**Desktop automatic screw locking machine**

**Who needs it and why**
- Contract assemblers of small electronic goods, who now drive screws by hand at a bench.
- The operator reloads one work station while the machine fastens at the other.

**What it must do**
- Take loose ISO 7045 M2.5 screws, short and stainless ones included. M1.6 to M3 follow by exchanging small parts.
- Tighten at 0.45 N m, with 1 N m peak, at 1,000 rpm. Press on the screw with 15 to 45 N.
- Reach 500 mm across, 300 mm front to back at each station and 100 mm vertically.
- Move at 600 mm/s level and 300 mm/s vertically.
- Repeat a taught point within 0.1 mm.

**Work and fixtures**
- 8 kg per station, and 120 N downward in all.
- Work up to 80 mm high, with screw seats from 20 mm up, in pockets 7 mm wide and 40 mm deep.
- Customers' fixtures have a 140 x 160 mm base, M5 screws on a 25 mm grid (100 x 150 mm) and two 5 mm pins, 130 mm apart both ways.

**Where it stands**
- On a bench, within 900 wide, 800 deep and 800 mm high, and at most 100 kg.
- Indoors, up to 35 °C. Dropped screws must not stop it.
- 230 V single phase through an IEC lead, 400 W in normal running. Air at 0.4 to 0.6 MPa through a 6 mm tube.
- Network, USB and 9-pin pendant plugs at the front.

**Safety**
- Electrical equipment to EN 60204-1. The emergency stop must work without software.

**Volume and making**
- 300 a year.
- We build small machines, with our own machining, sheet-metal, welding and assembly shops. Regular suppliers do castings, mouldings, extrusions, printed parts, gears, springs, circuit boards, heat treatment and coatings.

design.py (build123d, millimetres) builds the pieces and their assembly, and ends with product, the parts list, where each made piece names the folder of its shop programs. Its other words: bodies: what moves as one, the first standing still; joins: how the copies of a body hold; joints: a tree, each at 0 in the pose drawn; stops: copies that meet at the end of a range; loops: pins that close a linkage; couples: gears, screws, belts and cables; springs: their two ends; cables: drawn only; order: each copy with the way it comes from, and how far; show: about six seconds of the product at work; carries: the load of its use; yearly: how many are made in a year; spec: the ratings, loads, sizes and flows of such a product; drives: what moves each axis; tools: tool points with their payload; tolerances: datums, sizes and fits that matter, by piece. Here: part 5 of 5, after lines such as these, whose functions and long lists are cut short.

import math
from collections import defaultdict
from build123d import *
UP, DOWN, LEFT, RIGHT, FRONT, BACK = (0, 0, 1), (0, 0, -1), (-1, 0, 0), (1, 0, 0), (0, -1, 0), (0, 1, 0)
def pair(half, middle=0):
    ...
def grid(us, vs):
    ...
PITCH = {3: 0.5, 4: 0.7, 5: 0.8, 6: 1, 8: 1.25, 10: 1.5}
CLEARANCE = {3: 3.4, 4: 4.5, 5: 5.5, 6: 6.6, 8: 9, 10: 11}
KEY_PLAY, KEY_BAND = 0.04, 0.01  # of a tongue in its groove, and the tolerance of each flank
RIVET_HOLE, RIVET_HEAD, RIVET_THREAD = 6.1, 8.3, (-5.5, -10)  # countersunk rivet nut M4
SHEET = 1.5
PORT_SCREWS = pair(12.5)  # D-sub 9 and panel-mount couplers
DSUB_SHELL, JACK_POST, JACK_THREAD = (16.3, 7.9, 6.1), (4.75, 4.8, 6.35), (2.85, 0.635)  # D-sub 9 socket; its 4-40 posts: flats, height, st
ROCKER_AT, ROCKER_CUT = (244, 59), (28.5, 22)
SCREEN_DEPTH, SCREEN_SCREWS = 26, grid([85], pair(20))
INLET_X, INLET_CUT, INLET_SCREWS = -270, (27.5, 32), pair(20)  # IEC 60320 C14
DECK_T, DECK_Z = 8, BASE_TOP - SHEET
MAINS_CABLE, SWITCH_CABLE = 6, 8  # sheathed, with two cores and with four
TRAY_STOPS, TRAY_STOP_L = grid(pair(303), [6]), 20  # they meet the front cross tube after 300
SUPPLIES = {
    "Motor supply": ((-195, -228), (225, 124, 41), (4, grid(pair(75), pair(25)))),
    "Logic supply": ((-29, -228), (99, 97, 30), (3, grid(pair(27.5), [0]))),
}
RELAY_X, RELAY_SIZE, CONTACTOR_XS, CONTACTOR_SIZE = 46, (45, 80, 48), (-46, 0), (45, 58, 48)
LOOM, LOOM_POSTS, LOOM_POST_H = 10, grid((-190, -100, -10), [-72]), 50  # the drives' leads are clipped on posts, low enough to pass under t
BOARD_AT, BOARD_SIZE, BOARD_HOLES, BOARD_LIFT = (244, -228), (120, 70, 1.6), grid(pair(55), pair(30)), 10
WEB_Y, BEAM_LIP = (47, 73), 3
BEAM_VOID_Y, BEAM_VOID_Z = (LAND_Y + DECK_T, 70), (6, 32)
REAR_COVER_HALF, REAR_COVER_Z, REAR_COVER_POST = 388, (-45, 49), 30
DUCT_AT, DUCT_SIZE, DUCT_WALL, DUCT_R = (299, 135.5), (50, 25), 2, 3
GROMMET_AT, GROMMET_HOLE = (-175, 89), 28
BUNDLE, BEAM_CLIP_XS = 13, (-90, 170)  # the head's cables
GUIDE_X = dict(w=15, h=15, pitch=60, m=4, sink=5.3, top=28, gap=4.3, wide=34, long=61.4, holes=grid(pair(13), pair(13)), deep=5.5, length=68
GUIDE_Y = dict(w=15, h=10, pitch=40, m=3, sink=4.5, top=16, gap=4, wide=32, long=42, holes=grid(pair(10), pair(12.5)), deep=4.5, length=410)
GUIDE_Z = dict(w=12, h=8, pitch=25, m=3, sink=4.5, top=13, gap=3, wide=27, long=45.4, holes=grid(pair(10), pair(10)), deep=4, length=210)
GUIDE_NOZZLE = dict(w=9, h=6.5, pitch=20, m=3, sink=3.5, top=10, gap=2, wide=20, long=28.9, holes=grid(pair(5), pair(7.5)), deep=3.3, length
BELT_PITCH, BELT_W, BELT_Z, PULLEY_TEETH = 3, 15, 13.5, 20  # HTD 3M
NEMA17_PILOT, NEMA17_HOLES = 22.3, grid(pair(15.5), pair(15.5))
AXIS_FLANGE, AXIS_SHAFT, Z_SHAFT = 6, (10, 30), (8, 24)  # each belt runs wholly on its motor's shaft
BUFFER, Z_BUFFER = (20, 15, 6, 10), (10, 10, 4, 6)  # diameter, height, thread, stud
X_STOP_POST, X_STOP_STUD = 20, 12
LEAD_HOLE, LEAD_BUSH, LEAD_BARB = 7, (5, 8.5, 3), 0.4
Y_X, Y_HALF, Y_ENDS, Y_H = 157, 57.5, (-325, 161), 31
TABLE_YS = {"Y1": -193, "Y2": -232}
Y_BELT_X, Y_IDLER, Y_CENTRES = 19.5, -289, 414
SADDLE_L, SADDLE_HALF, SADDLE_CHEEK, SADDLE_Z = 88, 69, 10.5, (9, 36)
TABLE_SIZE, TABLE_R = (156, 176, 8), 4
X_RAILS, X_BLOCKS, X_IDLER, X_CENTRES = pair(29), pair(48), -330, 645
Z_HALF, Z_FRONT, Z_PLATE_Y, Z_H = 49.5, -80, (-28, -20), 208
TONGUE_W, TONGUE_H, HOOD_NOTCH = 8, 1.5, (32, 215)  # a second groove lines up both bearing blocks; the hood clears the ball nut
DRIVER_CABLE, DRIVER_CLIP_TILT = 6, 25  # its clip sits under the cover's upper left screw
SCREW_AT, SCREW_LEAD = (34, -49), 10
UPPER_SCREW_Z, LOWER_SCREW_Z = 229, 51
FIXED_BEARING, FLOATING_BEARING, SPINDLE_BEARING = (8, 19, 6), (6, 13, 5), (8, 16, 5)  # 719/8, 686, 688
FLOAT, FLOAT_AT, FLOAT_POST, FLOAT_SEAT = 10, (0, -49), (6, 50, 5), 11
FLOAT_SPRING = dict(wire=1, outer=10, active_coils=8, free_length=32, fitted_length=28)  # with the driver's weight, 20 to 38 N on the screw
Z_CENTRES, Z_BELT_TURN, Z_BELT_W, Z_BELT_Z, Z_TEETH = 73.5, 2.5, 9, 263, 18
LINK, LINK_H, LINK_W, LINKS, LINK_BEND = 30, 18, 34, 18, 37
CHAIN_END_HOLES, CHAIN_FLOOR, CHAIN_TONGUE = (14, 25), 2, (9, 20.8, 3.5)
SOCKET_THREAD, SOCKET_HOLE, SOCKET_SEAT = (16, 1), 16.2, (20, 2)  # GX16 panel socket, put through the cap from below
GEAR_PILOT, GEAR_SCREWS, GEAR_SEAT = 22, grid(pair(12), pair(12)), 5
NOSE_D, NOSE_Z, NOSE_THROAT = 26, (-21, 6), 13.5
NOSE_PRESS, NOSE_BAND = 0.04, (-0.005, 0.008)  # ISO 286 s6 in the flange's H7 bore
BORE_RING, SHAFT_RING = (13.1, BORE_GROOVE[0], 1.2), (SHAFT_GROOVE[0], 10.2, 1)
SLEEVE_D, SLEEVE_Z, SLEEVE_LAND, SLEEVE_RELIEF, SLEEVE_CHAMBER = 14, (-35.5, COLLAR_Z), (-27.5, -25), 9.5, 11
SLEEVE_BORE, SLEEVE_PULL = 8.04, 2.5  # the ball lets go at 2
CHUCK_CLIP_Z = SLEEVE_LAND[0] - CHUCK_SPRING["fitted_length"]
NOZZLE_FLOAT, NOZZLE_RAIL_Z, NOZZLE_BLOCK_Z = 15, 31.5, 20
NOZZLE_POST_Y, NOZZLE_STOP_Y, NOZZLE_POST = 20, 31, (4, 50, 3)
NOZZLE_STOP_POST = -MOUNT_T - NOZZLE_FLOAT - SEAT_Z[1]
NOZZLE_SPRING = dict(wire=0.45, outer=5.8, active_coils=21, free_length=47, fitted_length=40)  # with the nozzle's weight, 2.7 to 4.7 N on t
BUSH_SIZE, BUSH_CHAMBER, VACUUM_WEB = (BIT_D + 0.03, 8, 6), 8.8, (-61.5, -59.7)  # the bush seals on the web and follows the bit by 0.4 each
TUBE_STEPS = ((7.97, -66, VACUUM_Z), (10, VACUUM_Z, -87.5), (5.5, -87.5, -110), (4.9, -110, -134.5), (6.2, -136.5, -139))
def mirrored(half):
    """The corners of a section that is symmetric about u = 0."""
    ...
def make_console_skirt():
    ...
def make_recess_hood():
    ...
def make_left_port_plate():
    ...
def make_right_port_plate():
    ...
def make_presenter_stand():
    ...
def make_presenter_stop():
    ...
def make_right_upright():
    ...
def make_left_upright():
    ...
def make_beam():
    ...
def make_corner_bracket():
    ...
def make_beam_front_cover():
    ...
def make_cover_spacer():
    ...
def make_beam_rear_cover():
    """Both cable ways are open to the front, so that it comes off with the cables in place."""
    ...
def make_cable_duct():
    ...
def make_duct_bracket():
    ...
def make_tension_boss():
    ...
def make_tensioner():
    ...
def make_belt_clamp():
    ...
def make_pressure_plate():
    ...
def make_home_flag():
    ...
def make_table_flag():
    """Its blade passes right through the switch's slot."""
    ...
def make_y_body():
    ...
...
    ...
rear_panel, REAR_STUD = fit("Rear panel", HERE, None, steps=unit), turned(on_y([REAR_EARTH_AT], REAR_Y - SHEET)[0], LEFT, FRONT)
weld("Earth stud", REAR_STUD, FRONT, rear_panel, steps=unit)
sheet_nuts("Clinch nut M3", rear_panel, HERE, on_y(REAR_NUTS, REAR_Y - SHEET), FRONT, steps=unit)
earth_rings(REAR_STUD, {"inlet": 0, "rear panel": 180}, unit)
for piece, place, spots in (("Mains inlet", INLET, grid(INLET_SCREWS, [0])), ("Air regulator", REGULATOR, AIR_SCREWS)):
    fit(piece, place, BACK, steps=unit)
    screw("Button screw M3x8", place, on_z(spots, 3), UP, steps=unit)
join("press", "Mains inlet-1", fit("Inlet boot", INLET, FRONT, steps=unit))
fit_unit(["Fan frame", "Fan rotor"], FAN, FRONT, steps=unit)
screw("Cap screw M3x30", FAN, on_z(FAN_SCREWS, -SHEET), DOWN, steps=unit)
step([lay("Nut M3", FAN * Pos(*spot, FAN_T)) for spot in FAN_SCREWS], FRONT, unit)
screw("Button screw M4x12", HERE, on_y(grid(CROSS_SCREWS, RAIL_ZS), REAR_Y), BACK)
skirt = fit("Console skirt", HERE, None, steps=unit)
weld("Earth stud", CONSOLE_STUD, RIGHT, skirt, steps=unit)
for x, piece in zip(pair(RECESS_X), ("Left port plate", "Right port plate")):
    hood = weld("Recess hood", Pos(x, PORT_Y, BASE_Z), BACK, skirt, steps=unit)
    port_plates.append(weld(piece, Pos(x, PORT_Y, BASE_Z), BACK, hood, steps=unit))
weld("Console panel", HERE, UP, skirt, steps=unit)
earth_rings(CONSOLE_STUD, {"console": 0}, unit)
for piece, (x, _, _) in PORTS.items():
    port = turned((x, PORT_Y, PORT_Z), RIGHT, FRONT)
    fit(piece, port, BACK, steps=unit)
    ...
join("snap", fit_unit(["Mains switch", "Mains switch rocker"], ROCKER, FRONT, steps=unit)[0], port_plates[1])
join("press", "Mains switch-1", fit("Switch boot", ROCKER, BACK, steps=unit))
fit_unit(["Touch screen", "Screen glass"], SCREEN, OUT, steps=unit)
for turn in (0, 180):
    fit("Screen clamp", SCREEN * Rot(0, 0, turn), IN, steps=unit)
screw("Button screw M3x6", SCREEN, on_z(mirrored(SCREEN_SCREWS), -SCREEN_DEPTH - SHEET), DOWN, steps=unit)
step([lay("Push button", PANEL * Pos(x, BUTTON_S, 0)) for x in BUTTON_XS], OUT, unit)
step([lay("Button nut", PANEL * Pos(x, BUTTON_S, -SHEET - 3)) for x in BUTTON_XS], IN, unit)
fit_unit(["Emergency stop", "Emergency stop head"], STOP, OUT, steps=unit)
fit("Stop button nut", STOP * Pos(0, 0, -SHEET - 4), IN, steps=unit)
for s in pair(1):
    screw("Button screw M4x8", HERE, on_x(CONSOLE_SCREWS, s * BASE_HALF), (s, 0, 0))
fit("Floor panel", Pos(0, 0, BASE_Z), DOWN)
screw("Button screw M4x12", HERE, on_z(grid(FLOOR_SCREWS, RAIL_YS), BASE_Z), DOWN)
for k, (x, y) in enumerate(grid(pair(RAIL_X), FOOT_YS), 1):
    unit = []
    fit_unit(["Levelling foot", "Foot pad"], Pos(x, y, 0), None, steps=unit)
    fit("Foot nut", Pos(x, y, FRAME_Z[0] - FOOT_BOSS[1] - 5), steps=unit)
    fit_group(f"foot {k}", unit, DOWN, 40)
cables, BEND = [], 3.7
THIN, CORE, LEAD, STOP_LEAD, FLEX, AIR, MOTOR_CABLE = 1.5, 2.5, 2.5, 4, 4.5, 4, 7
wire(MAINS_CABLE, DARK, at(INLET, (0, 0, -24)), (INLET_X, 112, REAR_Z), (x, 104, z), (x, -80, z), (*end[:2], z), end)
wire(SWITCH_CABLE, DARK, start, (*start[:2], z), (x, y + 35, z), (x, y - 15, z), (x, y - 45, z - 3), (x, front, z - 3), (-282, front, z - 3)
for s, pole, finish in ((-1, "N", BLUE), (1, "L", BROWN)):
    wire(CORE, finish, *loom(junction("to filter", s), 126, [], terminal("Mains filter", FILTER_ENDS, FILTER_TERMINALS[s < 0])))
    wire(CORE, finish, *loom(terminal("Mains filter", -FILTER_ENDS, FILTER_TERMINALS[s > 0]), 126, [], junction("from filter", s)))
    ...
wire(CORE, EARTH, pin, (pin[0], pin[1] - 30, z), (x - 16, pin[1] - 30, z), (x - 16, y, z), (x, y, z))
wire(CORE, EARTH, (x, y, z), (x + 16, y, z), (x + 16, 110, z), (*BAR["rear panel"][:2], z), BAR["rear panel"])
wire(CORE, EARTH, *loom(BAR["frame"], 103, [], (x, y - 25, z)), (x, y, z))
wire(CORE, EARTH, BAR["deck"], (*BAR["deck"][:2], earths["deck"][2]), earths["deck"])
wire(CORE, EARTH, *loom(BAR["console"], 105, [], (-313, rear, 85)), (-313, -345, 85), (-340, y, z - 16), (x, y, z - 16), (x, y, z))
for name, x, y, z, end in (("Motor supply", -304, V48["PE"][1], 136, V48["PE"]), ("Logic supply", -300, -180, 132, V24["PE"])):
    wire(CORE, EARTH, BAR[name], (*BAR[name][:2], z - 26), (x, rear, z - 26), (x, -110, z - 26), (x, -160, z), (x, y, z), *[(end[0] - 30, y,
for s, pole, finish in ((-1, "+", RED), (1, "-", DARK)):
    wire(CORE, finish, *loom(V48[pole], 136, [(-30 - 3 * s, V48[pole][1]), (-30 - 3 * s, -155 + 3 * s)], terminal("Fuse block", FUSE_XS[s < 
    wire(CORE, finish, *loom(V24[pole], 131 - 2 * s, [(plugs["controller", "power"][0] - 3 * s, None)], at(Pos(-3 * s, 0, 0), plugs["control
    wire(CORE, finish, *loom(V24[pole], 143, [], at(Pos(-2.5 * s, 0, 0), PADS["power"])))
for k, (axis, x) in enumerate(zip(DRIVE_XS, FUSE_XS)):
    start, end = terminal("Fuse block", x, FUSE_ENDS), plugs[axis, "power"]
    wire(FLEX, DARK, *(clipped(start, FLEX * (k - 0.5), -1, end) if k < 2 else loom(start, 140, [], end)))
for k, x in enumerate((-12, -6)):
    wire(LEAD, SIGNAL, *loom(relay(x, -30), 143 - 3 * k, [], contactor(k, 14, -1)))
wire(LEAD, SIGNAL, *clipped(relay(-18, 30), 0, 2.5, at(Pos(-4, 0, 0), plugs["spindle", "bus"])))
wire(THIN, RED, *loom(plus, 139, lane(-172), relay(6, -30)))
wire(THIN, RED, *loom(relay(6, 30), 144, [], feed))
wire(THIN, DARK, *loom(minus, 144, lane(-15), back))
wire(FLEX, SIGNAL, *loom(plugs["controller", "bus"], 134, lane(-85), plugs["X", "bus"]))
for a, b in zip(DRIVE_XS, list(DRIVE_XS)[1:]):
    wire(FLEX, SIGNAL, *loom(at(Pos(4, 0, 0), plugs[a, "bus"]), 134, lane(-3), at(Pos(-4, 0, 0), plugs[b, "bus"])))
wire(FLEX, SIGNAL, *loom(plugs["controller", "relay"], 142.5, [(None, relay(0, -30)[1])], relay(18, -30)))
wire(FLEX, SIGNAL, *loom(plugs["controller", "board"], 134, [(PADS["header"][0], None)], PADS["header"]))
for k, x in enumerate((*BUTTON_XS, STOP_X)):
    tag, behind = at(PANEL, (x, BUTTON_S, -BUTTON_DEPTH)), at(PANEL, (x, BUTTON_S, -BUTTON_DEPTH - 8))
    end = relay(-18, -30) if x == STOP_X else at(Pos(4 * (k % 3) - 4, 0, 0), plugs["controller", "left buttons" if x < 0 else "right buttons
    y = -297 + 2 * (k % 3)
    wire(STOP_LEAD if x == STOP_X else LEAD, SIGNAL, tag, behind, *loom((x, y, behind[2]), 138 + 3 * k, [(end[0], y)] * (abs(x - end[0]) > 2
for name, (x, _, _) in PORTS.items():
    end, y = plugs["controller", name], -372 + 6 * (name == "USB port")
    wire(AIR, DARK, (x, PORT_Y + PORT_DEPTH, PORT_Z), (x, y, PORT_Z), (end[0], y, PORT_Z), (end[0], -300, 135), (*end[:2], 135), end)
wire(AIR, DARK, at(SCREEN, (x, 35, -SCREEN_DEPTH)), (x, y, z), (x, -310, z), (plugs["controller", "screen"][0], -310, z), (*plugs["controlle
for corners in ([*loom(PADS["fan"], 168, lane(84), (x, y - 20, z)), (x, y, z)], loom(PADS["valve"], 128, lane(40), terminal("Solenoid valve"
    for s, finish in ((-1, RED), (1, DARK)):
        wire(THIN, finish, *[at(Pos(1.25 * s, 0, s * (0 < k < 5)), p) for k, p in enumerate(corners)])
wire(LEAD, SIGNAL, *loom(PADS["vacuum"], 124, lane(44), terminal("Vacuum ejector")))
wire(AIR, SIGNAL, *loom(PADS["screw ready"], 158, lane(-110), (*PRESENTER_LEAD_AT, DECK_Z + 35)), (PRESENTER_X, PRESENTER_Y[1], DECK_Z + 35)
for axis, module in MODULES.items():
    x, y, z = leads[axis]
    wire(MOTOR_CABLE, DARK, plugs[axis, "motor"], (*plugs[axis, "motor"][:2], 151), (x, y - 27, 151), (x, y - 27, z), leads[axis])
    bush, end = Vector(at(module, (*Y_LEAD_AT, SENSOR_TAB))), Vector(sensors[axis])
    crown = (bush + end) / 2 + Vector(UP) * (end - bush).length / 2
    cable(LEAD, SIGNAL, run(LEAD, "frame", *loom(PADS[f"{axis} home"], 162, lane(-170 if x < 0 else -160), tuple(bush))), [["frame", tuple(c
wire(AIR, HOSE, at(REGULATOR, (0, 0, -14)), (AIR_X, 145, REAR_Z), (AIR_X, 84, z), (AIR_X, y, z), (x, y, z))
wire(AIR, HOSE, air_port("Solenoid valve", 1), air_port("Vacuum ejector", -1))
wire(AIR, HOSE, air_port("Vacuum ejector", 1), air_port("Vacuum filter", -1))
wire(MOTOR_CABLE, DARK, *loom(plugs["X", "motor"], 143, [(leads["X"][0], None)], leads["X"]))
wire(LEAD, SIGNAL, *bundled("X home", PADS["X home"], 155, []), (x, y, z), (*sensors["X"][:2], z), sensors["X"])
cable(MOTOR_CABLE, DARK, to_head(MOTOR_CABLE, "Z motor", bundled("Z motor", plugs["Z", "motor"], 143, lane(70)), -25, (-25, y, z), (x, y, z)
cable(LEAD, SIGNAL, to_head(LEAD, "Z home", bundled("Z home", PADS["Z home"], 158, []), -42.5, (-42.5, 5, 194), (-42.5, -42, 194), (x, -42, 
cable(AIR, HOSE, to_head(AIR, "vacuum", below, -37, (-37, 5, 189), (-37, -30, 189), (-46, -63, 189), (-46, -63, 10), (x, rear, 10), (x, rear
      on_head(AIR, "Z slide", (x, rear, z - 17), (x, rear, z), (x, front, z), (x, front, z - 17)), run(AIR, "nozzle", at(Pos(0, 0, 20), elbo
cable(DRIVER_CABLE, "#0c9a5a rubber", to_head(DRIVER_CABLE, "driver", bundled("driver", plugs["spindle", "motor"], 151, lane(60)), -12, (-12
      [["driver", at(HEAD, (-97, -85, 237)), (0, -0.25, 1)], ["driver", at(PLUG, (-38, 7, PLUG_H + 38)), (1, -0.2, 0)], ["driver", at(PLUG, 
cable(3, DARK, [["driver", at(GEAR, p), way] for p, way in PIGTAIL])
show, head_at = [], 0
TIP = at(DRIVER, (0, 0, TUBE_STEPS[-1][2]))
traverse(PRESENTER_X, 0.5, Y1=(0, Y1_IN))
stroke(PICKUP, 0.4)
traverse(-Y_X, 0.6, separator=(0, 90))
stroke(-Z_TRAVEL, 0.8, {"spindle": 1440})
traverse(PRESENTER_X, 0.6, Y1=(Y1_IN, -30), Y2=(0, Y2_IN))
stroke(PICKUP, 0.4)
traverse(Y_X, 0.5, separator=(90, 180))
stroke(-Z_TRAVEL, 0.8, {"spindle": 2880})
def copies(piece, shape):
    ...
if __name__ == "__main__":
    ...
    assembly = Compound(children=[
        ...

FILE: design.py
        *copies("Console skirt", make_console_skirt()),  # Console skirt
        *copies("Recess hood", make_recess_hood()),  # Recess hood
        *copies("Left port plate", make_left_port_plate()),  # Left port plate
        *copies("Right port plate", make_right_port_plate()),  # Right port plate
        *copies("Presenter stand", make_presenter_stand()),  # Presenter stand
        *copies("Presenter stop", make_presenter_stop()),  # Presenter stop
        *copies("Left upright", make_left_upright()),  # Left upright
        *copies("Right upright", make_right_upright()),  # Right upright
        *copies("Beam", make_beam()),  # Beam
        *copies("Corner bracket", make_corner_bracket()),  # Corner bracket
        *copies("Beam front cover", make_beam_front_cover()),  # Beam front cover
        *copies("Cover spacer", make_cover_spacer()),  # Cover spacer
        *copies("Beam rear cover", make_beam_rear_cover()),  # Beam rear cover
        *copies("Cable duct", make_cable_duct()),  # Cable duct
        *copies("Duct bracket", make_duct_bracket()),  # Duct bracket
        *copies("Tension boss", make_tension_boss()),  # Tension boss
        *copies("Tensioner", make_tensioner()),  # Tensioner
        *copies("Belt clamp", make_belt_clamp()),  # Belt clamp
        *copies("Pressure plate", make_pressure_plate()),  # Pressure plate
        *copies("Home flag", make_home_flag()),  # Home flag
        *copies("Table flag", make_table_flag()),  # Table flag
        *copies("Y body", make_y_body()),  # Y body
        *copies("Y cover", make_y_cover()),  # Y cover
        *copies("Y end cap", make_y_end_cap()),  # Y end cap
        *copies("Y stop block", make_y_stop_block()),  # Y stop block
        *copies("Saddle", make_saddle()),  # Saddle
        *copies("Table", make_table()),  # Table
        *copies("X carriage", make_x_carriage()),  # X carriage
        *copies("Z plate", make_z_plate()),  # Z plate
        *copies("Upper bearing block", make_upper_bearing_block()),  # Upper bearing block
        *copies("Lower bearing block", make_lower_bearing_block()),  # Lower bearing block
        *copies("Bearing retainer", make_bearing_retainer()),  # Bearing retainer
        *copies("Nut bracket", make_nut_bracket()),  # Nut bracket
        *copies("Ram", make_ram()),  # Ram
        *copies("Z motor plate", make_z_motor_plate()),  # Z motor plate
        *copies("Chain bracket", make_chain_bracket()),  # Chain bracket
        *copies("Z cover", make_z_cover()),  # Z cover
        *copies("Z hood", make_z_hood()),  # Z hood
        *copies("Driver mount", make_driver_mount()),  # Driver mount
        *copies("Driver flange", make_driver_flange()),  # Driver flange
        *copies("Driver housing", make_driver_housing()),  # Driver housing
        *copies("Driver cap", make_driver_cap()),  # Driver cap
        *copies("Driver nose", make_driver_nose()),  # Driver nose
        *copies("Bearing spacer", make_bearing_spacer()),  # Bearing spacer
        *copies("Spindle", make_spindle()),  # Spindle
        *copies("Chuck sleeve", make_chuck_sleeve()),  # Chuck sleeve
        *copies("Nozzle slide", make_nozzle_slide()),  # Nozzle slide
        *copies("Nozzle seat", make_nozzle_seat()),  # Nozzle seat
        *copies("Vacuum head", make_vacuum_head()),  # Vacuum head
        *copies("Suction tube", make_suction_tube()),  # Suction tube
        *copies("Float spring", make_float_spring()),  # Float spring
        *copies("Nozzle spring", make_nozzle_spring()),  # Nozzle spring
        *copies("Chuck spring", make_chuck_spring()),  # Chuck spring
        *copies("Interface board", make_interface_board()),  # Interface board
        *copies("Cap screw M3x6", make_cap_screw(3, 6)),  # Cap screw M3x6
        *copies("Cap screw M3x8", make_cap_screw(3, 8)),  # Cap screw M3x8
        *copies("Cap screw M3x10", make_cap_screw(3, 10)),  # Cap screw M3x10
        *copies("Cap screw M3x12", make_cap_screw(3, 12)),  # Cap screw M3x12
        *copies("Cap screw M3x16", make_cap_screw(3, 16)),  # Cap screw M3x16
        *copies("Cap screw M3x30", make_cap_screw(3, 30)),  # Cap screw M3x30
        *copies("Cap screw M4x10", make_cap_screw(4, 10)),  # Cap screw M4x10
        *copies("Cap screw M4x12", make_cap_screw(4, 12)),  # Cap screw M4x12
        *copies("Cap screw M4x16", make_cap_screw(4, 16)),  # Cap screw M4x16
        *copies("Cap screw M4x25", make_cap_screw(4, 25)),  # Cap screw M4x25
        *copies("Cap screw M4x30", make_cap_screw(4, 30)),  # Cap screw M4x30
        *copies("Cap screw M4x50", make_cap_screw(4, 50)),  # Cap screw M4x50
        *copies("Cap screw M5x16", make_cap_screw(5, 16)),  # Cap screw M5x16
        *copies("Cap screw M6x35", make_cap_screw(6, 35)),  # Cap screw M6x35
        *copies("Cap screw M8x30", make_cap_screw(8, 30)),  # Cap screw M8x30
        *copies("Button screw M3x5", make_button_screw(3, 5)),  # Button screw M3x5
        *copies("Button screw M3x6", make_button_screw(3, 6)),  # Button screw M3x6
        *copies("Button screw M3x8", make_button_screw(3, 8)),  # Button screw M3x8
        *copies("Button screw M4x6", make_button_screw(4, 6)),  # Button screw M4x6
        *copies("Button screw M4x8", make_button_screw(4, 8)),  # Button screw M4x8
        *copies("Button screw M4x12", make_button_screw(4, 12)),  # Button screw M4x12
        *copies("Button screw M4x20", make_button_screw(4, 20)),  # Button screw M4x20
        *copies("Button screw M5x10", make_button_screw(5, 10)),  # Button screw M5x10
        *copies("Button screw M5x20", make_button_screw(5, 20)),  # Button screw M5x20
        *copies("Countersunk screw M3x6", make_countersunk_screw(6)),  # Countersunk screw M3x6
        *copies("Countersunk screw M3x8", make_countersunk_screw(8)),  # Countersunk screw M3x8
        *copies("Nut M3", make_nut(3, 5.5, 2.4)),  # Nut M3
        *copies("Nut M4", make_nut(4, 7, 3.2)),  # Nut M4
        *copies("Clinch nut M3", make_clinch_nut(3)),  # Clinch nut M3
        *copies("Clinch nut M4", make_clinch_nut(4)),  # Clinch nut M4
        *copies("Set screw M4x4", make_set_screw(4, 4)),  # Set screw M4x4
        *copies("Set screw M4x6", make_set_screw(4, 6)),  # Set screw M4x6
        *copies("Foot nut", make_nut(10, 16, 5)),  # Foot nut
        *copies("Dowel pin", make_dowel_pin()),  # Dowel pin
        *copies("Latch ball", make_ball()),  # Latch ball
        *copies("Floating bearing outer ring", make_outer_ring(*FLOATING_BEARING)),  # Floating bearing outer ring
        *copies("Floating bearing inner ring", make_inner_ring(*FLOATING_BEARING)),  # Floating bearing inner ring
        *copies("Spindle bearing outer ring", make_outer_ring(*SPINDLE_BEARING)),  # Spindle bearing outer ring
        *copies("Spindle bearing inner ring", make_inner_ring(*SPINDLE_BEARING)),  # Spindle bearing inner ring
        *copies("Fixed bearing outer ring", make_outer_ring(*FIXED_BEARING)),  # Fixed bearing outer ring
        *copies("Fixed bearing inner ring", make_inner_ring(*FIXED_BEARING)),  # Fixed bearing inner ring
        *copies("Cross pin", make_cross_pin()),  # Cross pin
        *copies("Rivet nut", make_rivet_nut()),  # Rivet nut
        *copies("Earth stud", make_weld_stud()),  # Earth stud
        *copies("Stud shim", make_ring(6, 12, STUD_FLANGE)),  # Stud shim
        *copies("Lock nut", make_lock_nut()),  # Lock nut
        *copies("Cable clip", make_p_clip(BUNDLE)),  # Cable clip
        *copies("Tube clip", make_p_clip(4)),  # Tube clip
        *copies("Loom clip", make_p_clip(LOOM)),  # Loom clip
        *copies("Switch cable clip", make_p_clip(SWITCH_CABLE)),  # Switch cable clip
        *copies("Mains cable clip", make_p_clip(MAINS_CABLE)),  # Mains cable clip
        *copies("Driver cable clip", make_p_clip(DRIVER_CABLE, CLEARANCE[3])),  # Driver cable clip
        *copies("Duct cable tie", make_cable_tie(BUNDLE, BUNDLE + DUCT_WALL, 6)),  # Duct cable tie
        *copies("Chain cable tie", make_cable_tie(CHAIN_TONGUE[1], CHAIN_TONGUE[2] + MOTOR_CABLE, 3)),  # Chain cable tie
        *copies("Toothed lock washer", make_ring(4.3, 8, WASHER_T)),  # Toothed lock washer
        *copies("Lead bush", make_lead_bush()),  # Lead bush
        *copies("Lock ring", make_ring(8.1, 11, LOCK_RING)),  # Lock ring
        *copies("Shaft circlip", make_circlip(*SHAFT_RING)),  # Shaft circlip
        *copies("Bore circlip", make_circlip(*BORE_RING)),  # Bore circlip
        *copies("Guide bush", make_ring(*BUSH_SIZE)),  # Guide bush
        *copies("Float post", make_shoulder_screw(*FLOAT_POST)),  # Float post
        *copies("Nozzle post", make_shoulder_screw(*NOZZLE_POST)),  # Nozzle post
        *copies("Stop post", make_standoff(BUFFER[2], X_STOP_POST, X_STOP_STUD)),  # Stop post
        *copies("Nozzle stop post", make_standoff(4, NOZZLE_STOP_POST)),  # Nozzle stop post
        *copies("Cover standoff", make_standoff(4, REAR_COVER_POST)),  # Cover standoff
        *copies("Board standoff", make_standoff(3, BOARD_LIFT, 0)),  # Board standoff
        *copies("Tray stop", make_standoff(4, TRAY_STOP_L)),  # Tray stop
        *copies("Loom post", make_standoff(4, LOOM_POST_H, 0)),  # Loom post
        *copies("Rubber buffer", make_buffer(*BUFFER)),  # Rubber buffer
        *copies("Z buffer", make_buffer(*Z_BUFFER)),  # Z buffer
        *copies("Lead grommet", make_grommet(LEAD_HOLE, 4, WEB_Y[1] - BEAM_VOID_Y[1])),  # Lead grommet
        *copies("Grommet", make_grommet(GROMMET_HOLE, 22, SHEET)),  # Grommet
        *copies("Levelling foot", make_foot()),  # Levelling foot
        *copies("Foot pad", make_foot_pad()),  # Foot pad
        *copies("X rail", make_rail(GUIDE_X)),  # X rail
        *copies("X block", make_guide_block(GUIDE_X)),  # X block
        *copies("Y rail", make_rail(GUIDE_Y)),  # Y rail
        *copies("Y block", make_guide_block(GUIDE_Y)),  # Y block
        *copies("Z rail", make_rail(GUIDE_Z)),  # Z rail
        *copies("Z block", make_guide_block(GUIDE_Z)),  # Z block
        *copies("Nozzle rail", make_rail(GUIDE_NOZZLE)),  # Nozzle rail
        *copies("Nozzle block", make_guide_block(GUIDE_NOZZLE)),  # Nozzle block
        *copies("Axis motor", make_axis_motor()),  # Axis motor
        *copies("Axis motor shaft", make_motor_shaft(*AXIS_SHAFT, 60)),  # Axis motor shaft
        *copies("Z motor", make_z_motor()),  # Z motor
        *copies("Z motor shaft", make_motor_shaft(*Z_SHAFT, 40)),  # Z motor shaft
        *copies("Z brake and encoder", make_z_brake()),  # Z brake and encoder
        *copies("Spindle gear motor", make_gear_motor()),  # Spindle gear motor
        *copies("Gear motor output", make_gear_output()),  # Gear motor output
        *copies("Drive pulley", make_pulley(PULLEY_TEETH, BELT_W, 22, AXIS_SHAFT[0])),  # Drive pulley
        *copies("Z motor pulley", make_pulley(Z_TEETH, Z_BELT_W, 20, Z_SHAFT[0])),  # Z motor pulley
        *copies("Z screw pulley", make_pulley(Z_TEETH, Z_BELT_W, 20, 6)),  # Z screw pulley
        *copies("Idler pulley", make_idler()),  # Idler pulley
        *copies("Idler bearing core", make_ring(5.1, 8, IDLER_CORE[1] - IDLER_CORE[0])),  # Idler bearing core
        *copies("X belt", make_belt(X_CENTRES, PULLEY_TEETH, BELT_W)),  # X belt
        *copies("Y belt", make_belt(Y_CENTRES, PULLEY_TEETH, BELT_W)),  # Y belt
        *copies("Z belt", make_belt(Z_CENTRES, Z_TEETH, Z_BELT_W)),  # Z belt
        *copies("Ball screw", make_ball_screw()),  # Ball screw
        *copies("Ball nut", make_ball_nut()),  # Ball nut
        *copies("Bit", make_bit()),  # Bit
        *copies("Chain link", make_chain_link()),  # Chain link
        *copies("Chain fixed end", make_chain_link(pins=False)),  # Chain fixed end
        *copies("Chain moving end", make_chain_link(eyes=False)),  # Chain moving end
        *copies("Home switch", make_home_switch()),  # Home switch
        *copies("Driver socket", make_driver_socket()),  # Driver socket
        *copies("Driver socket nut", make_nut(SOCKET_THREAD[0], *SOCKET_NUT)),  # Driver socket nut
        *copies("Driver motor plug", make_motor_plug()),  # Driver motor plug
        *copies("Driver plug ring", make_plug_ring()),  # Driver plug ring
        *copies("Driver plug", make_plug_body()),  # Driver plug
        *copies("Presenter housing", make_presenter_housing()),  # Presenter housing
        *copies("Presenter lid", make_presenter_lid()),  # Presenter lid
        *copies("Presenter display", make_presenter_display()),  # Presenter display
        *copies("Presenter track", make_presenter_track()),  # Presenter track
        *copies("Presenter front plate", make_presenter_front_plate()),  # Presenter front plate
        *copies("Presenter sensor", make_presenter_sensor()),  # Presenter sensor
        *copies("Separator disc", make_separator_disc()),  # Separator disc
        *copies("Touch screen", make_touch_screen()),  # Touch screen
        *copies("Screen glass", make_screen_glass()),  # Screen glass
        *copies("Screen clamp", make_screen_clamp()),  # Screen clamp
        *copies("Push button", make_push_button()),  # Push button
        *copies("Button nut", make_nut(19, 22, 3)),  # Button nut
        *copies("Emergency stop", make_stop_body()),  # Emergency stop
        *copies("Emergency stop head", make_stop_head()),  # Emergency stop head
        *copies("Stop button nut", make_nut(16, 19, 4)),  # Stop button nut
        *copies("Mains switch", make_rocker_body()),  # Mains switch
        *copies("Mains switch rocker", make_rocker()),  # Mains switch rocker
        *copies("Network port", make_port("Network port")),  # Network port
        *copies("USB port", make_port("USB port")),  # USB port
        *copies("Pendant port", make_pendant_port()),  # Pendant port
        *copies("Jack post", make_jack_post()),  # Jack post
        *copies("Mains inlet", make_mains_inlet()),  # Mains inlet
        *copies("Inlet boot", make_boot([s - 0.4 for s in INLET_CUT], 8, (0, MAINS_CABLE), (7, CORE))),  # Inlet boot
        *copies("Switch boot", make_boot([s - 0.2 for s in ROCKER_CUT], 9, (0, SWITCH_CABLE))),  # Switch boot
        *copies("Fan frame", make_fan_frame()),  # Fan frame
        *copies("Fan rotor", make_fan_rotor()),  # Fan rotor
        *copies("Motor supply", make_supply("Motor supply")),  # Motor supply
        *copies("Motor supply terminals", make_terminal_strip(SUPPLY_TERMINALS)),  # Motor supply terminals
        *copies("Logic supply", make_supply("Logic supply")),  # Logic supply
        *copies("Logic supply terminals", make_terminal_strip(SUPPLY_TERMINALS)),  # Logic supply terminals
        *copies("Motion controller", make_motion_controller()),  # Motion controller
        *copies("Stepper drive", make_drive()),  # Stepper drive
        *copies("Spindle servo drive", make_drive()),  # Spindle servo drive
        *copies("Terminal plug", make_terminal_plug()),  # Terminal plug
        *copies("Mains filter", make_mains_filter()),  # Mains filter
        *copies("Mains filter terminals", make_terminal_strip(FILTER_TERMINALS)),  # Mains filter terminals
        *copies("Safety relay", make_din_unit(*RELAY_SIZE)),  # Safety relay
        *copies("Contactor", make_din_unit(*CONTACTOR_SIZE)),  # Contactor
        *copies("Fuse block", make_fuse_block()),  # Fuse block
        *copies("Mains junction", make_mains_junction()),  # Mains junction
        *copies("DIN rail", make_din_rail()),  # DIN rail
        *copies("Earth lug", make_earth_lug()),  # Earth lug
        *copies("Earth lug sleeve", make_lug_sleeve()),  # Earth lug sleeve
        *copies("Earth bar", make_earth_bar()),  # Earth bar
        *copies("Solenoid valve", make_air_unit("Solenoid valve")),  # Solenoid valve
        *copies("Vacuum ejector", make_air_unit("Vacuum ejector")),  # Vacuum ejector
        *copies("Vacuum filter", make_air_unit("Vacuum filter")),  # Vacuum filter
        *copies("Air regulator", make_air_regulator()),  # Air regulator
        *copies("Hose fitting", make_hose_fitting()),  # Hose fitting
    ])

ALUMINIUM, EXTRUSION, SHEET_STEEL, STEEL, STAINLESS = "aluminium 6061-T6", "aluminium 6063-T6", "steel DC01", "mild steel S235", "stainless steel 303"
WHITE, GREY, BLACK, CLEAR, CHAIN = "#f2f2f4 paint", "grey paint", "#1c1d20 anodised aluminium", "anodised aluminium", "#3a3c40 plastic"
ZINC, BRIGHT, BLACKENED = "zinc steel", "stainless steel", "blackened steel"


def made(name, material, finish):
    return {name: {"folder": name.lower().replace(" ", "_"), "material": material, "finish": finish}}


def part(material, finish, grams, **more):
    return {"material": material, "finish": finish, "grams": grams, **more}


def bought(title, parts):
    return {name: {"bought": title, **entry} for name, entry in parts.items()}


def tapped(m, spots, z, length, pitch=None, male=False):
    return [{"male": male, "d": m, "pitch": pitch or PITCH[m], "from": (x, y, z), "to": (x, y, z + length)} for x, y in spots]


def stud(m, z, length, pitch=None):
    return tapped(m, [(0, 0)], z, length, pitch, True)


def presenter_threads():
    return [{"male": False, "d": m, "pitch": PITCH[m], "from": p, "to": tuple(Vector(p) + Vector(way) * 9)} for m, points, way in PRESENTER_THREADS for p in points]


def block_threads(g):
    return tapped(g["m"], g["holes"], g["top"], -g["deep"])


def hub_threads(bore, width):
    return [{"male": False, "d": 4, "pitch": PITCH[4], "from": (x * bore / 2, y * bore / 2, hub_screw_z(width)), "to": (x * HUB_D / 2, y * HUB_D / 2, hub_screw_z(width))} for x, y, _ in (RIGHT, BACK)]


def supply_threads(name):
    m, spots = SUPPLIES[name][2]
    return tapped(m, spots, 0, m + 1.5)


pieces = {
    **made("Bottom tube", STEEL, GREY),
    **made("Top tube", STEEL, GREY),
    **made("Cross tube", STEEL, GREY),
    **made("Upper cross tube", STEEL, GREY),
    **made("Frame post", STEEL, GREY),
    **made("Upright pad", STEEL, GREY),
    **made("Foot boss", STEEL, GREY),
    **made("Tray runner", STEEL, GREY),
    **made("Tray spacer", STEEL, GREY),
    **made("Tray keeper", STEEL, GREY),
    **made("Console bracket", STEEL, GREY),
    **made("Electrics tray", "galvanised steel DX51D", ZINC),
    **made("Deck", ALUMINIUM, "#3a3b3d anodised aluminium"),
    **made("Left side cover", SHEET_STEEL, WHITE),
    **made("Right side cover", SHEET_STEEL, WHITE),
    **made("Rear rim", SHEET_STEEL, WHITE),
    **made("Rear panel", SHEET_STEEL, WHITE),
    **made("Floor panel", "galvanised steel DX51D", ZINC),
    **made("Console panel", SHEET_STEEL, WHITE),
    **made("Console skirt", SHEET_STEEL, WHITE),
    **made("Recess hood", SHEET_STEEL, WHITE),
    **made("Left port plate", SHEET_STEEL, WHITE),
    **made("Right port plate", SHEET_STEEL, WHITE),
    **made("Presenter stand", ALUMINIUM, CLEAR),
    **made("Presenter stop", ALUMINIUM, CLEAR),
    **made("Left upright", ALUMINIUM, WHITE),
    **made("Right upright", ALUMINIUM, WHITE),
    **made("Beam", EXTRUSION, BLACK),
    **made("Corner bracket", ALUMINIUM, CLEAR),
    **made("Beam front cover", "aluminium 5052-H32", "#35373a anodised aluminium"),
    **made("Cover spacer", ALUMINIUM, CLEAR),
    **made("Beam rear cover", SHEET_STEEL, WHITE),
    **made("Cable duct", STEEL, WHITE),
    **made("Duct bracket", SHEET_STEEL, WHITE),
    **made("Tension boss", ALUMINIUM, BLACK),
    **made("Tensioner", STEEL, ZINC),
    **made("Belt clamp", ALUMINIUM, CLEAR),
    **made("Pressure plate", "aluminium 5052-H32", "aluminium"),
    **made("Home flag", SHEET_STEEL, ZINC),
    **made("Table flag", SHEET_STEEL, ZINC),
    **made("Y body", EXTRUSION, BLACK),
    **made("Y cover", EXTRUSION, BLACK),
    **made("Y end cap", ALUMINIUM, BLACK),
    **made("Y stop block", ALUMINIUM, BLACK),
    **made("Saddle", ALUMINIUM, CLEAR),
    **made("Table", ALUMINIUM, CLEAR),
    **made("X carriage", ALUMINIUM, CLEAR),
    **made("Z plate", ALUMINIUM, CLEAR),
    **made("Upper bearing block", ALUMINIUM, CLEAR),
    **made("Lower bearing block", ALUMINIUM, CLEAR),
    **made("Bearing retainer", SHEET_STEEL, ZINC),
    **made("Nut bracket", ALUMINIUM, CLEAR),
    **made("Ram", ALUMINIUM, CLEAR),
    **made("Z motor plate", ALUMINIUM, BLACK),
    **made("Chain bracket", SHEET_STEEL, WHITE),
    **made("Z cover", SHEET_STEEL, WHITE),
    **made("Z hood", SHEET_STEEL, WHITE),
    **made("Driver mount", ALUMINIUM, CLEAR),
    **made("Driver flange", ALUMINIUM, BLACK),
    **made("Driver housing", EXTRUSION, "#0878ee anodised aluminium"),
    **made("Driver cap", ALUMINIUM, BLACK),
    **made("Driver nose", STAINLESS, BRIGHT),
    **made("Bearing spacer", STAINLESS, BRIGHT),
    **made("Spindle", "stainless steel 420", BRIGHT),
    **made("Chuck sleeve", "stainless steel 420", BRIGHT),
    **made("Nozzle slide", ALUMINIUM, CLEAR),
    **made("Nozzle seat", ALUMINIUM, CLEAR),
    **made("Vacuum head", STAINLESS, BRIGHT),
    **made("Suction tube", STAINLESS, BRIGHT),
    **made("Float spring", "spring steel", BLACKENED),
    **made("Nozzle spring", "spring steel", BLACKENED),
    **made("Chuck spring", "spring steel", BLACKENED),
    **made("Interface board", "FR4", "green plastic"),
    "Cap screw M3x6": {"bought": "ISO4762 M3x6", "finish": BLACKENED},
    "Cap screw M3x8": {"bought": "ISO4762 M3x8", "finish": BLACKENED},
    "Cap screw M3x10": {"bought": "ISO4762 M3x10", "finish": BLACKENED},
    "Cap screw M3x12": {"bought": "ISO4762 M3x12", "finish": BLACKENED},
    "Cap screw M3x16": {"bought": "ISO4762 M3x16", "finish": BLACKENED},
    "Cap screw M3x30": {"bought": "ISO4762 M3x30", "finish": BLACKENED},
    "Cap screw M4x10": {"bought": "ISO4762 M4x10", "finish": BLACKENED},
    "Cap screw M4x12": {"bought": "ISO4762 M4x12", "finish": BLACKENED},
    "Cap screw M4x16": {"bought": "ISO4762 M4x16", "finish": BLACKENED},
    "Cap screw M4x25": {"bought": "ISO4762 M4x25", "finish": BLACKENED},
    "Cap screw M4x30": {"bought": "ISO4762 M4x30", "finish": BLACKENED},
    "Cap screw M4x50": {"bought": "ISO4762 M4x50", "finish": BLACKENED},
    "Cap screw M5x16": {"bought": "ISO4762 M5x16", "finish": BLACKENED},
    "Cap screw M6x35": {"bought": "ISO4762 M6x35", "finish": BLACKENED},
    "Cap screw M8x30": {"bought": "ISO4762 M8x30", "finish": BLACKENED},
    "Button screw M3x5": {"bought": "ISO7380 M3x5", "finish": BRIGHT},
    "Button screw M3x6": {"bought": "ISO7380 M3x6", "finish": BRIGHT},
    "Button screw M3x8": {"bought": "ISO7380 M3x8", "finish": BRIGHT},
    "Button screw M4x6": {"bought": "ISO7380 M4x6", "finish": BRIGHT},
    "Button screw M4x8": {"bought": "ISO7380 M4x8", "finish": BRIGHT},
    "Button screw M4x12": {"bought": "ISO7380 M4x12", "finish": BRIGHT},
    "Button screw M4x20": {"bought": "ISO7380 M4x20", "finish": BRIGHT},
    "Button screw M5x10": {"bought": "ISO7380 M5x10", "finish": BRIGHT},
    "Button screw M5x20": {"bought": "ISO7380 M5x20", "finish": BRIGHT},
    "Countersunk screw M3x6": {"bought": "ISO10642 M3x6", "finish": BLACKENED},
    "Countersunk screw M3x8": {"bought": "ISO10642 M3x8", "finish": BLACKENED},
    "Nut M3": {"bought": "ISO4032 M3"},
    "Nut M4": {"bought": "ISO4032 M4"},
    "Clinch nut M3": {"bought": "CLINCH M3"},
    "Clinch nut M4": {"bought": "CLINCH M4"},
    "Set screw M4x4": {"bought": "ISO4026 M4x4", "finish": BLACKENED},
    "Set screw M4x6": {"bought": "ISO4026 M4x6", "finish": BLACKENED},
    "Foot nut": {"bought": "ISO4035 M10"},
    "Dowel pin": {"bought": "ISO2338 4x12"},
    "Latch ball": {"bought": "BALL 2.5"},
    "Floating bearing outer ring": {"bought": "BEARING 686"},
    "Floating bearing inner ring": {"bought": "BEARING 686"},
    "Spindle bearing outer ring": {"bought": "BEARING 688"},
    "Spindle bearing inner ring": {"bought": "BEARING 688"},
    **bought("angular contact ball bearing 719/8, 8 x 19 x 6", {
        "Fixed bearing outer ring": part("steel", BRIGHT, 5),
        "Fixed bearing inner ring": part("steel", BRIGHT, 2)}),
    **bought("hardened dowel pin 2 m6 x 8, steel, ISO 8734", {"Cross pin": part("bearing steel", BRIGHT, 0.2)}),
    **bought("blind rivet nut M4, countersunk head, sheet 1.5-3.5, steel", {"Rivet nut": part("steel", ZINC, 1.2, threads=tapped(4, [(0, 0)], RIVET_THREAD[0], RIVET_THREAD[1] - RIVET_THREAD[0]))}),
    **bought("weld stud M4 x 10, ISO 13918 PT, steel 4.8, copper plated", {"Earth stud": part(STEEL, "copper", 0.9, threads=stud(4, 2, 8))}),
    **bought("shim ring 6 x 12 x 1, steel, DIN 988", {"Stud shim": part("steel", ZINC, 0.67)}),
    **bought("ball screw lock nut M8 x 1 with locking screw and brass pad", {"Lock nut": part("steel", BLACKENED, 7, threads=tapped(8, [(0, 0)], 0, 6.5, 1))}),
    **bought("nylon P-clip 13 mm, 12 wide, M5, black", {"Cable clip": part("PA6", "black plastic", 1.4)}),
    **bought("nylon P-clip 4 mm, 10 wide, M4, black", {"Tube clip": part("PA6", "black plastic", 0.5)}),
    **bought("nylon P-clip 10 mm, 10 wide, M4, black", {"Loom clip": part("PA6", "black plastic", 0.8)}),
    **bought("nylon P-clip 8 mm, 10 wide, M4, black", {"Switch cable clip": part("PA6", "black plastic", 0.7)}),
    **bought("nylon P-clip 6 mm, 10 wide, M4, black", {"Mains cable clip": part("PA6", "black plastic", 0.6)}),
    **bought("nylon P-clip 6 mm, 10 wide, M3, black", {"Driver cable clip": part("PA6", "black plastic", 0.6)}),
    **bought("cable tie 3.6 x 140, nylon, 180 N", {"Duct cable tie": part("PA66", "black plastic", 0.7, flexible=True)}),
    **bought("cable tie 3.6 x 140, nylon, 180 N", {"Chain cable tie": part("PA66", "black plastic", 0.7, flexible=True)}),
    **bought("toothed lock washer for M4, DIN 6798 A", {"Toothed lock washer": part("spring steel", ZINC, 0.15)}),
    **bought("nylon snap-in grommet bush for a 7 mm hole in 8 mm plate", {"Lead bush": part("PA6", "black plastic", 0.2)}),
    **bought("spacer ring 8 x 11 x 3", {"Lock ring": part("steel", BRIGHT, 1)}),
    **bought("shaft circlip without lugs, snap ring SW 8", {"Shaft circlip": part("spring steel", BLACKENED, 0.2, flexible=True)}),
    **bought("bore circlip without lugs, snap ring SB 16", {"Bore circlip": part("spring steel", BLACKENED, 0.6, flexible=True)}),
    **bought("sintered bronze bush 4 x 8 x 6", {"Guide bush": part("sintered bronze", "bronze", 1.5)}),
    **bought("shoulder screw 6 x 50, M5, ISO 7379", {"Float post": part("steel", BLACKENED, 14, threads=stud(5, -FLOAT_POST[1], -8))}),
    **bought("shoulder screw 4 x 50, M3", {"Nozzle post": part("steel", BLACKENED, 6, threads=stud(3, -NOZZLE_POST[1], -6))}),
    **bought("male-female hexagon standoff M6 x 20 + 12, steel", {"Stop post": part("steel", ZINC, 14, threads=stud(6, 0, -X_STOP_STUD) + tapped(6, [(0, 0)], X_STOP_POST, -X_STOP_STUD))}),
    **bought("male-female hexagon standoff M4 x 20 + 8, steel", {"Tray stop": part("steel", ZINC, 7, threads=stud(4, 0, -STUD) + tapped(4, [(0, 0)], TRAY_STOP_L, -STUD))}),
    **bought("hexagon standoff M4 x 50, female-female, steel", {"Loom post": part("steel", ZINC, 12, threads=tapped(4, [(0, 0)], 0, LOOM_POST_H))}),
    **bought("male-female hexagon standoff M4 x 25 + 8, steel", {"Nozzle stop post": part("steel", ZINC, 8, threads=stud(4, 0, -STUD) + tapped(4, [(0, 0)], NOZZLE_STOP_POST, -STUD))}),
    **bought("male-female hexagon standoff M4 x 30 + 8, steel", {"Cover standoff": part("steel", ZINC, 9, threads=stud(4, 0, -STUD) + tapped(4, [(0, 0)], REAR_COVER_POST, -STUD))}),
    **bought("hexagon standoff M3 x 10, female-female, steel", {"Board standoff": part("steel", ZINC, 1.6, threads=tapped(3, [(0, 0)], 0, BOARD_LIFT))}),
    **bought("rubber buffer 20 x 15, stud M6 x 10, 130 N/mm", {"Rubber buffer": part("rubber", "black rubber", 12, threads=stud(BUFFER[2], 0, -BUFFER[3]))}),
    **bought("polyurethane buffer 10 x 10, 90 Shore A, stud M4", {"Z buffer": part("polyurethane rubber", "black rubber", 2, threads=stud(Z_BUFFER[2], 0, -Z_BUFFER[3]))}),
    **bought("rubber grommet 7 x 4, 3 mm panel", {"Lead grommet": part("rubber", "black rubber", 0.4)}),
    **bought("rubber grommet 28 x 22, 1.5 mm panel", {"Grommet": part("rubber", "black rubber", 2)}),
    **bought("levelling foot M10, base 56 with damping pad, 300 kg", {
        "Levelling foot": part("steel and PA6", "black plastic", 90, threads=stud(10, FOOT_STEM[0], FOOT_STEM[1] - FOOT_STEM[0])),
        "Foot pad": part("rubber", "#c8500f rubber", 20)}),
    **bought("profile rail and carriage 15, standard, 680 long, 11.4 kN", {
        "X rail": part("bearing steel", "ground steel", 980),
        "X block": part("bearing steel", "ground steel", 180, threads=block_threads(GUIDE_X))}),
    **bought("profile rail and carriage miniature 15, standard, 410 long, 4.61 kN", {
        "Y rail": part("bearing steel", "ground steel", 430),
        "Y block": part("bearing steel", "ground steel", 59, threads=block_threads(GUIDE_Y))}),
    **bought("profile rail and carriage miniature 12, long, 210 long, 3.72 kN", {
        "Z rail": part("bearing steel", "ground steel", 136),
        "Z block": part("bearing steel", "ground steel", 54, threads=block_threads(GUIDE_Z))}),
    **bought("profile rail and carriage miniature 9, standard, 55 long, 1.86 kN", {
        "Nozzle rail": part("bearing steel", "ground steel", 21),
        "Nozzle block": part("bearing steel", "ground steel", 16, threads=block_threads(GUIDE_NOZZLE))}),
    **bought("closed-loop stepper motor 60 x 65, 1.9 N m, 2.8 A, shaft 10 for 190 N of side load, with 1000-line encoder", {
        "Axis motor": part("steel", "black paint", 1100),
        "Axis motor shaft": part("steel", BRIGHT, 55)}),
    **bought("closed-loop NEMA 17 stepper motor 42 x 48, 0.55 N m, 2 A, shaft 8 for 50 N of side load, with encoder and 24 V power-off brake 0.5 N m", {
        "Z motor": part("steel", "black paint", 370, threads=tapped(3, NEMA17_HOLES, 0, -5)),
        "Z motor shaft": part("steel", BRIGHT, 25),
        "Z brake and encoder": part("steel", "aluminium", 200)}),
    **bought("brushless servo motor 48 V 60 W with encoder and planetary gearbox 4:1", {
        "Spindle gear motor": part("steel", "black paint", 520, threads=tapped(3, GEAR_SCREWS, 0, 7)),
        "Gear motor output": part("steel", BRIGHT, 9)}),
    **bought("timing pulley HTD 3M, 20 teeth, 15 mm belt, bore 10", {"Drive pulley": part("aluminium", "aluminium", 12, threads=hub_threads(AXIS_SHAFT[0], BELT_W))}),
    **bought("timing pulley with long hub, HTD 3M, 18 teeth for a 9 mm belt, bore 8", {"Z motor pulley": part("aluminium", "aluminium", 9, threads=hub_threads(Z_SHAFT[0], Z_BELT_W))}),
    **bought("timing pulley with long hub, HTD 3M, 18 teeth for a 9 mm belt, bore 6", {"Z screw pulley": part("aluminium", "aluminium", 10, threads=hub_threads(6, Z_BELT_W))}),
    **bought("idler pulley HTD 3M, 20 teeth, on two sealed ball bearings, bore 5", {
        "Idler pulley": part("aluminium", "aluminium", 12),
        "Idler bearing core": part("steel", BRIGHT, 3)}),
    **bought("timing belt HTD 3M, 3 mm pitch, 15 wide, 1350 long", {"X belt": part("rubber", "black rubber", 44, flexible=True)}),
    **bought("timing belt HTD 3M, 3 mm pitch, 15 wide, 888 long", {"Y belt": part("rubber", "black rubber", 29, flexible=True)}),
    **bought("timing belt HTD 3M, 3 mm pitch, 9 wide, 201 long", {"Z belt": part("rubber", "black rubber", 4, flexible=True)}),
    **bought("ball screw and nut 12 x 10, thread 173 long", {
        "Ball screw": part("bearing steel", "bright steel", 165, threads=stud(8, LOCK_THREAD_Z[1], LOCK_THREAD_Z[0] - LOCK_THREAD_Z[1], 1)),
        "Ball nut": part("bearing steel", "grey steel", 137)}),
    **bought("cross-recess bit PH1, 4 mm shank with flat, 118 long, hardened", {"Bit": part("tool steel", "grey steel", 8)}),
    **bought("cable chain link 18 x 34, pitch 30", {"Chain link": part("PA6", CHAIN, 7)}),
    **bought("cable chain end link with eyes", {"Chain fixed end": part("PA6", CHAIN, 6)}),
    **bought("cable chain end link with pins", {"Chain moving end": part("PA6", CHAIN, 6)}),
    **bought("slotted optical home switch, 5 mm slot, 24 V NPN", {"Home switch": part("plastic", "black plastic", 3)}),
    **bought("GX aviation connector, 16 mm panel socket, 8 pins, 125 V, 5 A", {"Driver socket": part("zinc", "nickel", 11, threads=stud(SOCKET_THREAD[0], 0, SOCKET_Z[1], SOCKET_THREAD[1]))}),
    **bought("thin panel nut M16 x 1, 18 across flats", {"Driver socket nut": part("brass", "nickel", 1.4, threads=tapped(SOCKET_THREAD[0], [(0, 0)], 0, SOCKET_NUT[1], SOCKET_THREAD[1]))}),
    **bought("keyed crimp plug with latch, 8 poles, 250 V, 5 A", {"Driver motor plug": part("PA66", "white plastic", 1)}),
    **bought("GX aviation plug GX16-8 with moulded grip, 8 contacts, 125 V, 5 A", {
        "Driver plug ring": part("brass", "nickel", 14, threads=tapped(SOCKET_THREAD[0], [(0, 0)], 0, 8, SOCKET_THREAD[1])),
        "Driver plug": part("plastic", "black plastic", 12)}),
    **bought("rotary screw presenter for M1.6 to M3 with counter, track and disc for M2.5, 24 V 10 W", {
        "Presenter housing": part("steel", WHITE, 2800, threads=presenter_threads()),
        "Presenter lid": part("plastic", "#3c3d40 plastic", 45),
        "Presenter display": part("plastic", "#3c3d40 plastic", 4),
        "Presenter track": part("steel", "nickel", 55),
        "Presenter front plate": part("steel", "grey steel", 18),
        "Presenter sensor": part("plastic", "black plastic", 1.5),
        "Separator disc": part("steel", "nickel", 16)}),
    **bought("touch screen 7 inch, 24 V 6 W", {
        "Touch screen": part("plastic", "#343538 plastic", 520, threads=tapped(3, mirrored(SCREEN_SCREWS), -SCREEN_DEPTH, 7)),
        "Screen glass": part("glass", "#425d8a plastic", 38)}),
    **bought("panel clamp of the touch screen", {"Screen clamp": part("steel", ZINC, 26)}),
    **bought("stainless push button 19 mm with solder tags, momentary, 5 A", {"Push button": part("stainless steel", BRIGHT, 20, threads=stud(19, 0, -16, 1))}),
    **bought("panel nut M19 x 1", {"Button nut": part("brass", "nickel", 3, threads=tapped(19, [(0, 0)], 0, 3, 1))}),
    **bought("emergency stop button 16 mm, twist release, 2 NC", {
        "Emergency stop": part("plastic", "#f0c010 plastic", 11, threads=stud(16, 0, -12, 1)),
        "Emergency stop head": part("plastic", "#dc2026 plastic", 6)}),
    **bought("panel nut M16 x 1", {"Stop button nut": part("brass", "nickel", 3, threads=tapped(16, [(0, 0)], 0, 4, 1))}),
    **bought("lit rocker switch 31 x 25, 2-pole, 16 A, 230 V", {
        "Mains switch": part("PA6", "black plastic", 12),
        "Mains switch rocker": part("plastic", "#a81418 plastic", 2)}),
    **bought("RJ45 panel socket", {"Network port": part("plastic", "black plastic", 8, threads=tapped(3, grid(PORT_SCREWS, [0]), -SHEET, -6))}),
    **bought("USB A panel socket", {"USB port": part("plastic", "black plastic", 8, threads=tapped(3, grid(PORT_SCREWS, [0]), -SHEET, -6))}),
    **bought("D-sub 9 panel socket", {"Pendant port": part("plastic", "#3c6488 plastic", 8, threads=tapped(JACK_THREAD[0], grid(PORT_SCREWS, [0]), -SHEET, -6, JACK_THREAD[1]))}),
    **bought("hexagon screw lock 4-40 UNC, male-female, 4.8 high", {"Jack post": part("brass", "nickel", 0.9, threads=stud(JACK_THREAD[0], 0, -JACK_POST[2], JACK_THREAD[1]))}),
    **bought("IEC appliance inlet C14, 10 A 250 V, with time-lag fuse 6.3 A", {"Mains inlet": part("plastic", "black plastic", 22)}),
    **bought("insulating boot 27 x 32, soft", {"Inlet boot": part("TPE", "black rubber", 6)}),
    **bought("insulating boot 28 x 22, soft", {"Switch boot": part("TPE", "black rubber", 5)}),
    **bought("axial fan 60 x 60 x 25, 24 V 2 W, 38 m3/h", {
        "Fan frame": part("plastic", "black plastic", 38),
        "Fan rotor": part("plastic", "black plastic", 26)}),
    **bought("enclosed power supply 230 V to 48 V 600 W, 225 x 124 x 41, with shrouded terminals", {
        "Motor supply": part("aluminium", "aluminium", 950, threads=supply_threads("Motor supply")),
        "Motor supply terminals": part("plastic", "black plastic", 15)}),
    **bought("enclosed power supply 230 V to 24 V 75 W, 99 x 97 x 30, with shrouded terminals", {
        "Logic supply": part("aluminium", "aluminium", 235, threads=supply_threads("Logic supply")),
        "Logic supply terminals": part("plastic", "black plastic", 15)}),
    **bought("five-axis motion controller, 24 V 8 W", {"Motion controller": part("steel", "dark grey paint", 450)}),
    **bought("closed-loop stepper driver 48 V 5 A, fieldbus", {"Stepper drive": part("aluminium", "black paint", 280)}),
    **bought("servo driver 48 V 5 A with torque control, fieldbus", {"Spindle servo drive": part("aluminium", "blue paint", 280)}),
    **bought("keyed terminal plug, 12 A", {"Terminal plug": part("plastic", "green plastic", 4)}),
    **bought("mains filter 250 V 10 A with shrouded terminals", {
        "Mains filter": part("steel", ZINC, 140),
        "Mains filter terminals": part("plastic", "black plastic", 5)}),

    **bought("two-channel safety relay 24 V, four contacts 8 A, with feedback input and DIN rail clip", {"Safety relay": part("plastic", "yellow plastic", 200)}),
    **bought("mini contactor 230 V 9 A, coil 24 V DC 3 W, with mirror contact and DIN rail clip", {"Contactor": part("plastic", "grey plastic", 220)}),
    **bought("DC distribution block with five fuses 5 A, 58 V", {"Fuse block": part("plastic", "black plastic", 130)}),
    **bought("pluggable terminal block, 6 poles, 250 V 12 A, finger-safe", {"Mains junction": part("plastic", "grey plastic", 35)}),
    **bought("DIN rail 35 x 7.5, 180 long", {"DIN rail": part("steel", ZINC, 63)}),
    **bought("crimp ring terminal M4, red, 0.5-1.5 mm2", {
        "Earth lug": part("copper", "tin", 0.56),
        "Earth lug sleeve": part("PVC", "red plastic", 0.08)}),
    **bought("brass earth terminal bar, six screw ways", {"Earth bar": part("brass", "brass", 50)}),
    **bought("pneumatic solenoid valve 3/2, 24 V DC 3 W", {"Solenoid valve": part("aluminium", "aluminium", 70)}),
    **bought("vacuum ejector with silencer and vacuum switch 24 V", {"Vacuum ejector": part("aluminium", "black paint", 60)}),
    **bought("in-line vacuum filter", {"Vacuum filter": part("plastic", "white plastic", 25)}),
    **bought("air filter regulator with gauge, 4 to 6 bar", {"Air regulator": part("aluminium", "aluminium", 220)}),
    **bought("push-in pneumatic fitting M5, 4 mm tube, straight", {"Hose fitting": part("brass", "nickel", 5, threads=stud(5, 0, -4))}),
}

TABLE_TOP = DECK_Z + SADDLE_Z[1] + TABLE_SIZE[2]

product = {
    "name": "Desktop twin-table screw locking robot",
    "yearly": 300,
    "pieces": pieces,
    "bodies": bodies,
    "joins": joins,
    "joints": joints,
    "stops": [
        {"joint": "driver float", "at": 0, "between": ["Float post-1", "Nut bracket-1"]},
        {"joint": "driver float", "at": FLOAT, "between": ["Ram-1", "Nut bracket-1"]},
        {"joint": "nozzle float", "at": 0, "between": ["Nozzle seat-1", "Nozzle post-1"]},
        {"joint": "nozzle float", "at": NOZZLE_FLOAT, "between": ["Nozzle stop post-1", "Driver mount-1"]},
        {"joint": "chuck", "at": 0, "between": ["Chuck sleeve-1", "Spindle-1"]},
        {"joint": "chuck", "at": -SLEEVE_PULL, "between": ["Chuck sleeve-1", "Shaft circlip-1"]},
    ],
    "couples": couples,
    "loops": [{"between": [f"link {LINKS}", "head"], "at": at(MOVING_END), "axis": FRONT}],
    "springs": [
        {"copy": "Float spring-1", "from": ["driver", at(FLOAT_SEAT_AT)], "to": ["Z slide", at(FLOAT_SEAT_AT, (0, 0, FLOAT_SPRING["fitted_length"]))]},
        {"copy": "Nozzle spring-1", "from": ["nozzle", at(NOZZLE_SEAT_AT)], "to": ["driver", at(NOZZLE_SEAT_AT, (0, 0, NOZZLE_SPRING["fitted_length"]))]},
        {"copy": "Chuck spring-1", "from": ["spindle", at(DRIVER, (0, 0, CHUCK_CLIP_Z))], "to": ["chuck sleeve", at(DRIVER, (0, 0, SLEEVE_LAND[0]))]},
    ],
    # The slides move in the open, without a guard; their drives trip on following error at the peak force
    "drives": [
        *[{"joint": axis, "by": motors[axis], "rated": 65, "peak": 125, "speed": 600} for axis in ("Y1", "Y2", "X")],
        {"joint": "Z", "by": motors["Z"], "rated": 100, "peak": 200, "speed": 300, "brake": True},
        {"joint": "spindle", "by": motors["spindle"], "rated": 0.45, "peak": 1, "speed": 6000},
    ],
    "tools": [
        {"on": "Suction tube-1", "at": TIP, "payload_kg": 0.005},
        *[{"on": f"Table-{k}", "at": (x, y, TABLE_TOP), "payload_kg": 8} for k, (x, y) in enumerate(zip(pair(Y_X), TABLE_YS.values()), 1)],
    ],
    "carries": [{"on": ["Table-1"], "newtons": 120}, {"on": ["Table-2"], "newtons": 120}],
    # Rails: 230 V 3.4 A at most from the fused inlet, through the filter and the two-pole switch; 24 V 3.2 A from the logic supply;
    #        48 V 12.5 A from the motor supply, with a 5 A fuse to each drive; all five peaks at once are 390 W at the shafts, about 10 A
    # X, Y1, Y2 motors (2.8 A) and Z motor (2 A) with their encoders: a 5 A stepper drive each on 48 V, 7 mm hybrid cables
    # Spindle motor (3.8 A peak): the 5 A servo drive on 48 V, the green 6 mm cable; its 5 A plug has three phases, four pins for the serial encoder, and the screen
    # Z brake, air valve and fan: outputs of the interface board on 24 V; the brake's pair joins the Z motor's cable at its plug, and the brake has its own varistor
    # Four home switches, the vacuum switch and the presenter (24 V, screw ready): inputs of the interface board, three-core leads
    # Push buttons, touch screen and the three front sockets: the motion controller, which leads the drives by the fieldbus
    # Emergency stop: both contacts to the safety relay. With no help from the controller it takes the enable off all five drives, breaks the Z brake's feed,
    #        and drops two contactors in series in the motor supply's 230 V lead; no contact switches 48 V, and the supply's soft start charges the drives
    "cables": cables,
    "tolerances": {
        "Driver nose": {"features": [{"at": ((GEAR_PILOT + NOSE_PRESS) / 2, 0, NOSE_Z[1] / 2), "size": NOSE_BAND}]},
        **{piece: {"features": [{"at": (x, Z_PLATE_Y[0] + TONGUE_H / 2, z), "place": KEY_BAND} for x in pair((TONGUE_W - play) / 2, SCREW_AT[0])]}
           for piece, play, z in (("Z plate", 0, LOWER_SCREW_Z), ("Lower bearing block", KEY_PLAY, LOWER_SCREW_Z), ("Upper bearing block", KEY_PLAY, UPPER_SCREW_Z))},
    },
    "order": order,
    "show": show,
    "spec": {"grams": 75000, "size": [780, None, 726], "volts": 230, "watts": 400,
             "flows": [{"of": "air", "bar": 0.6, "in": at(DRIVER, (0, 0, TUBE_STEPS[-1][2] + 0.7)), "out": at(FITTING, (0, 0, FITTING_L - 2))}]},
}
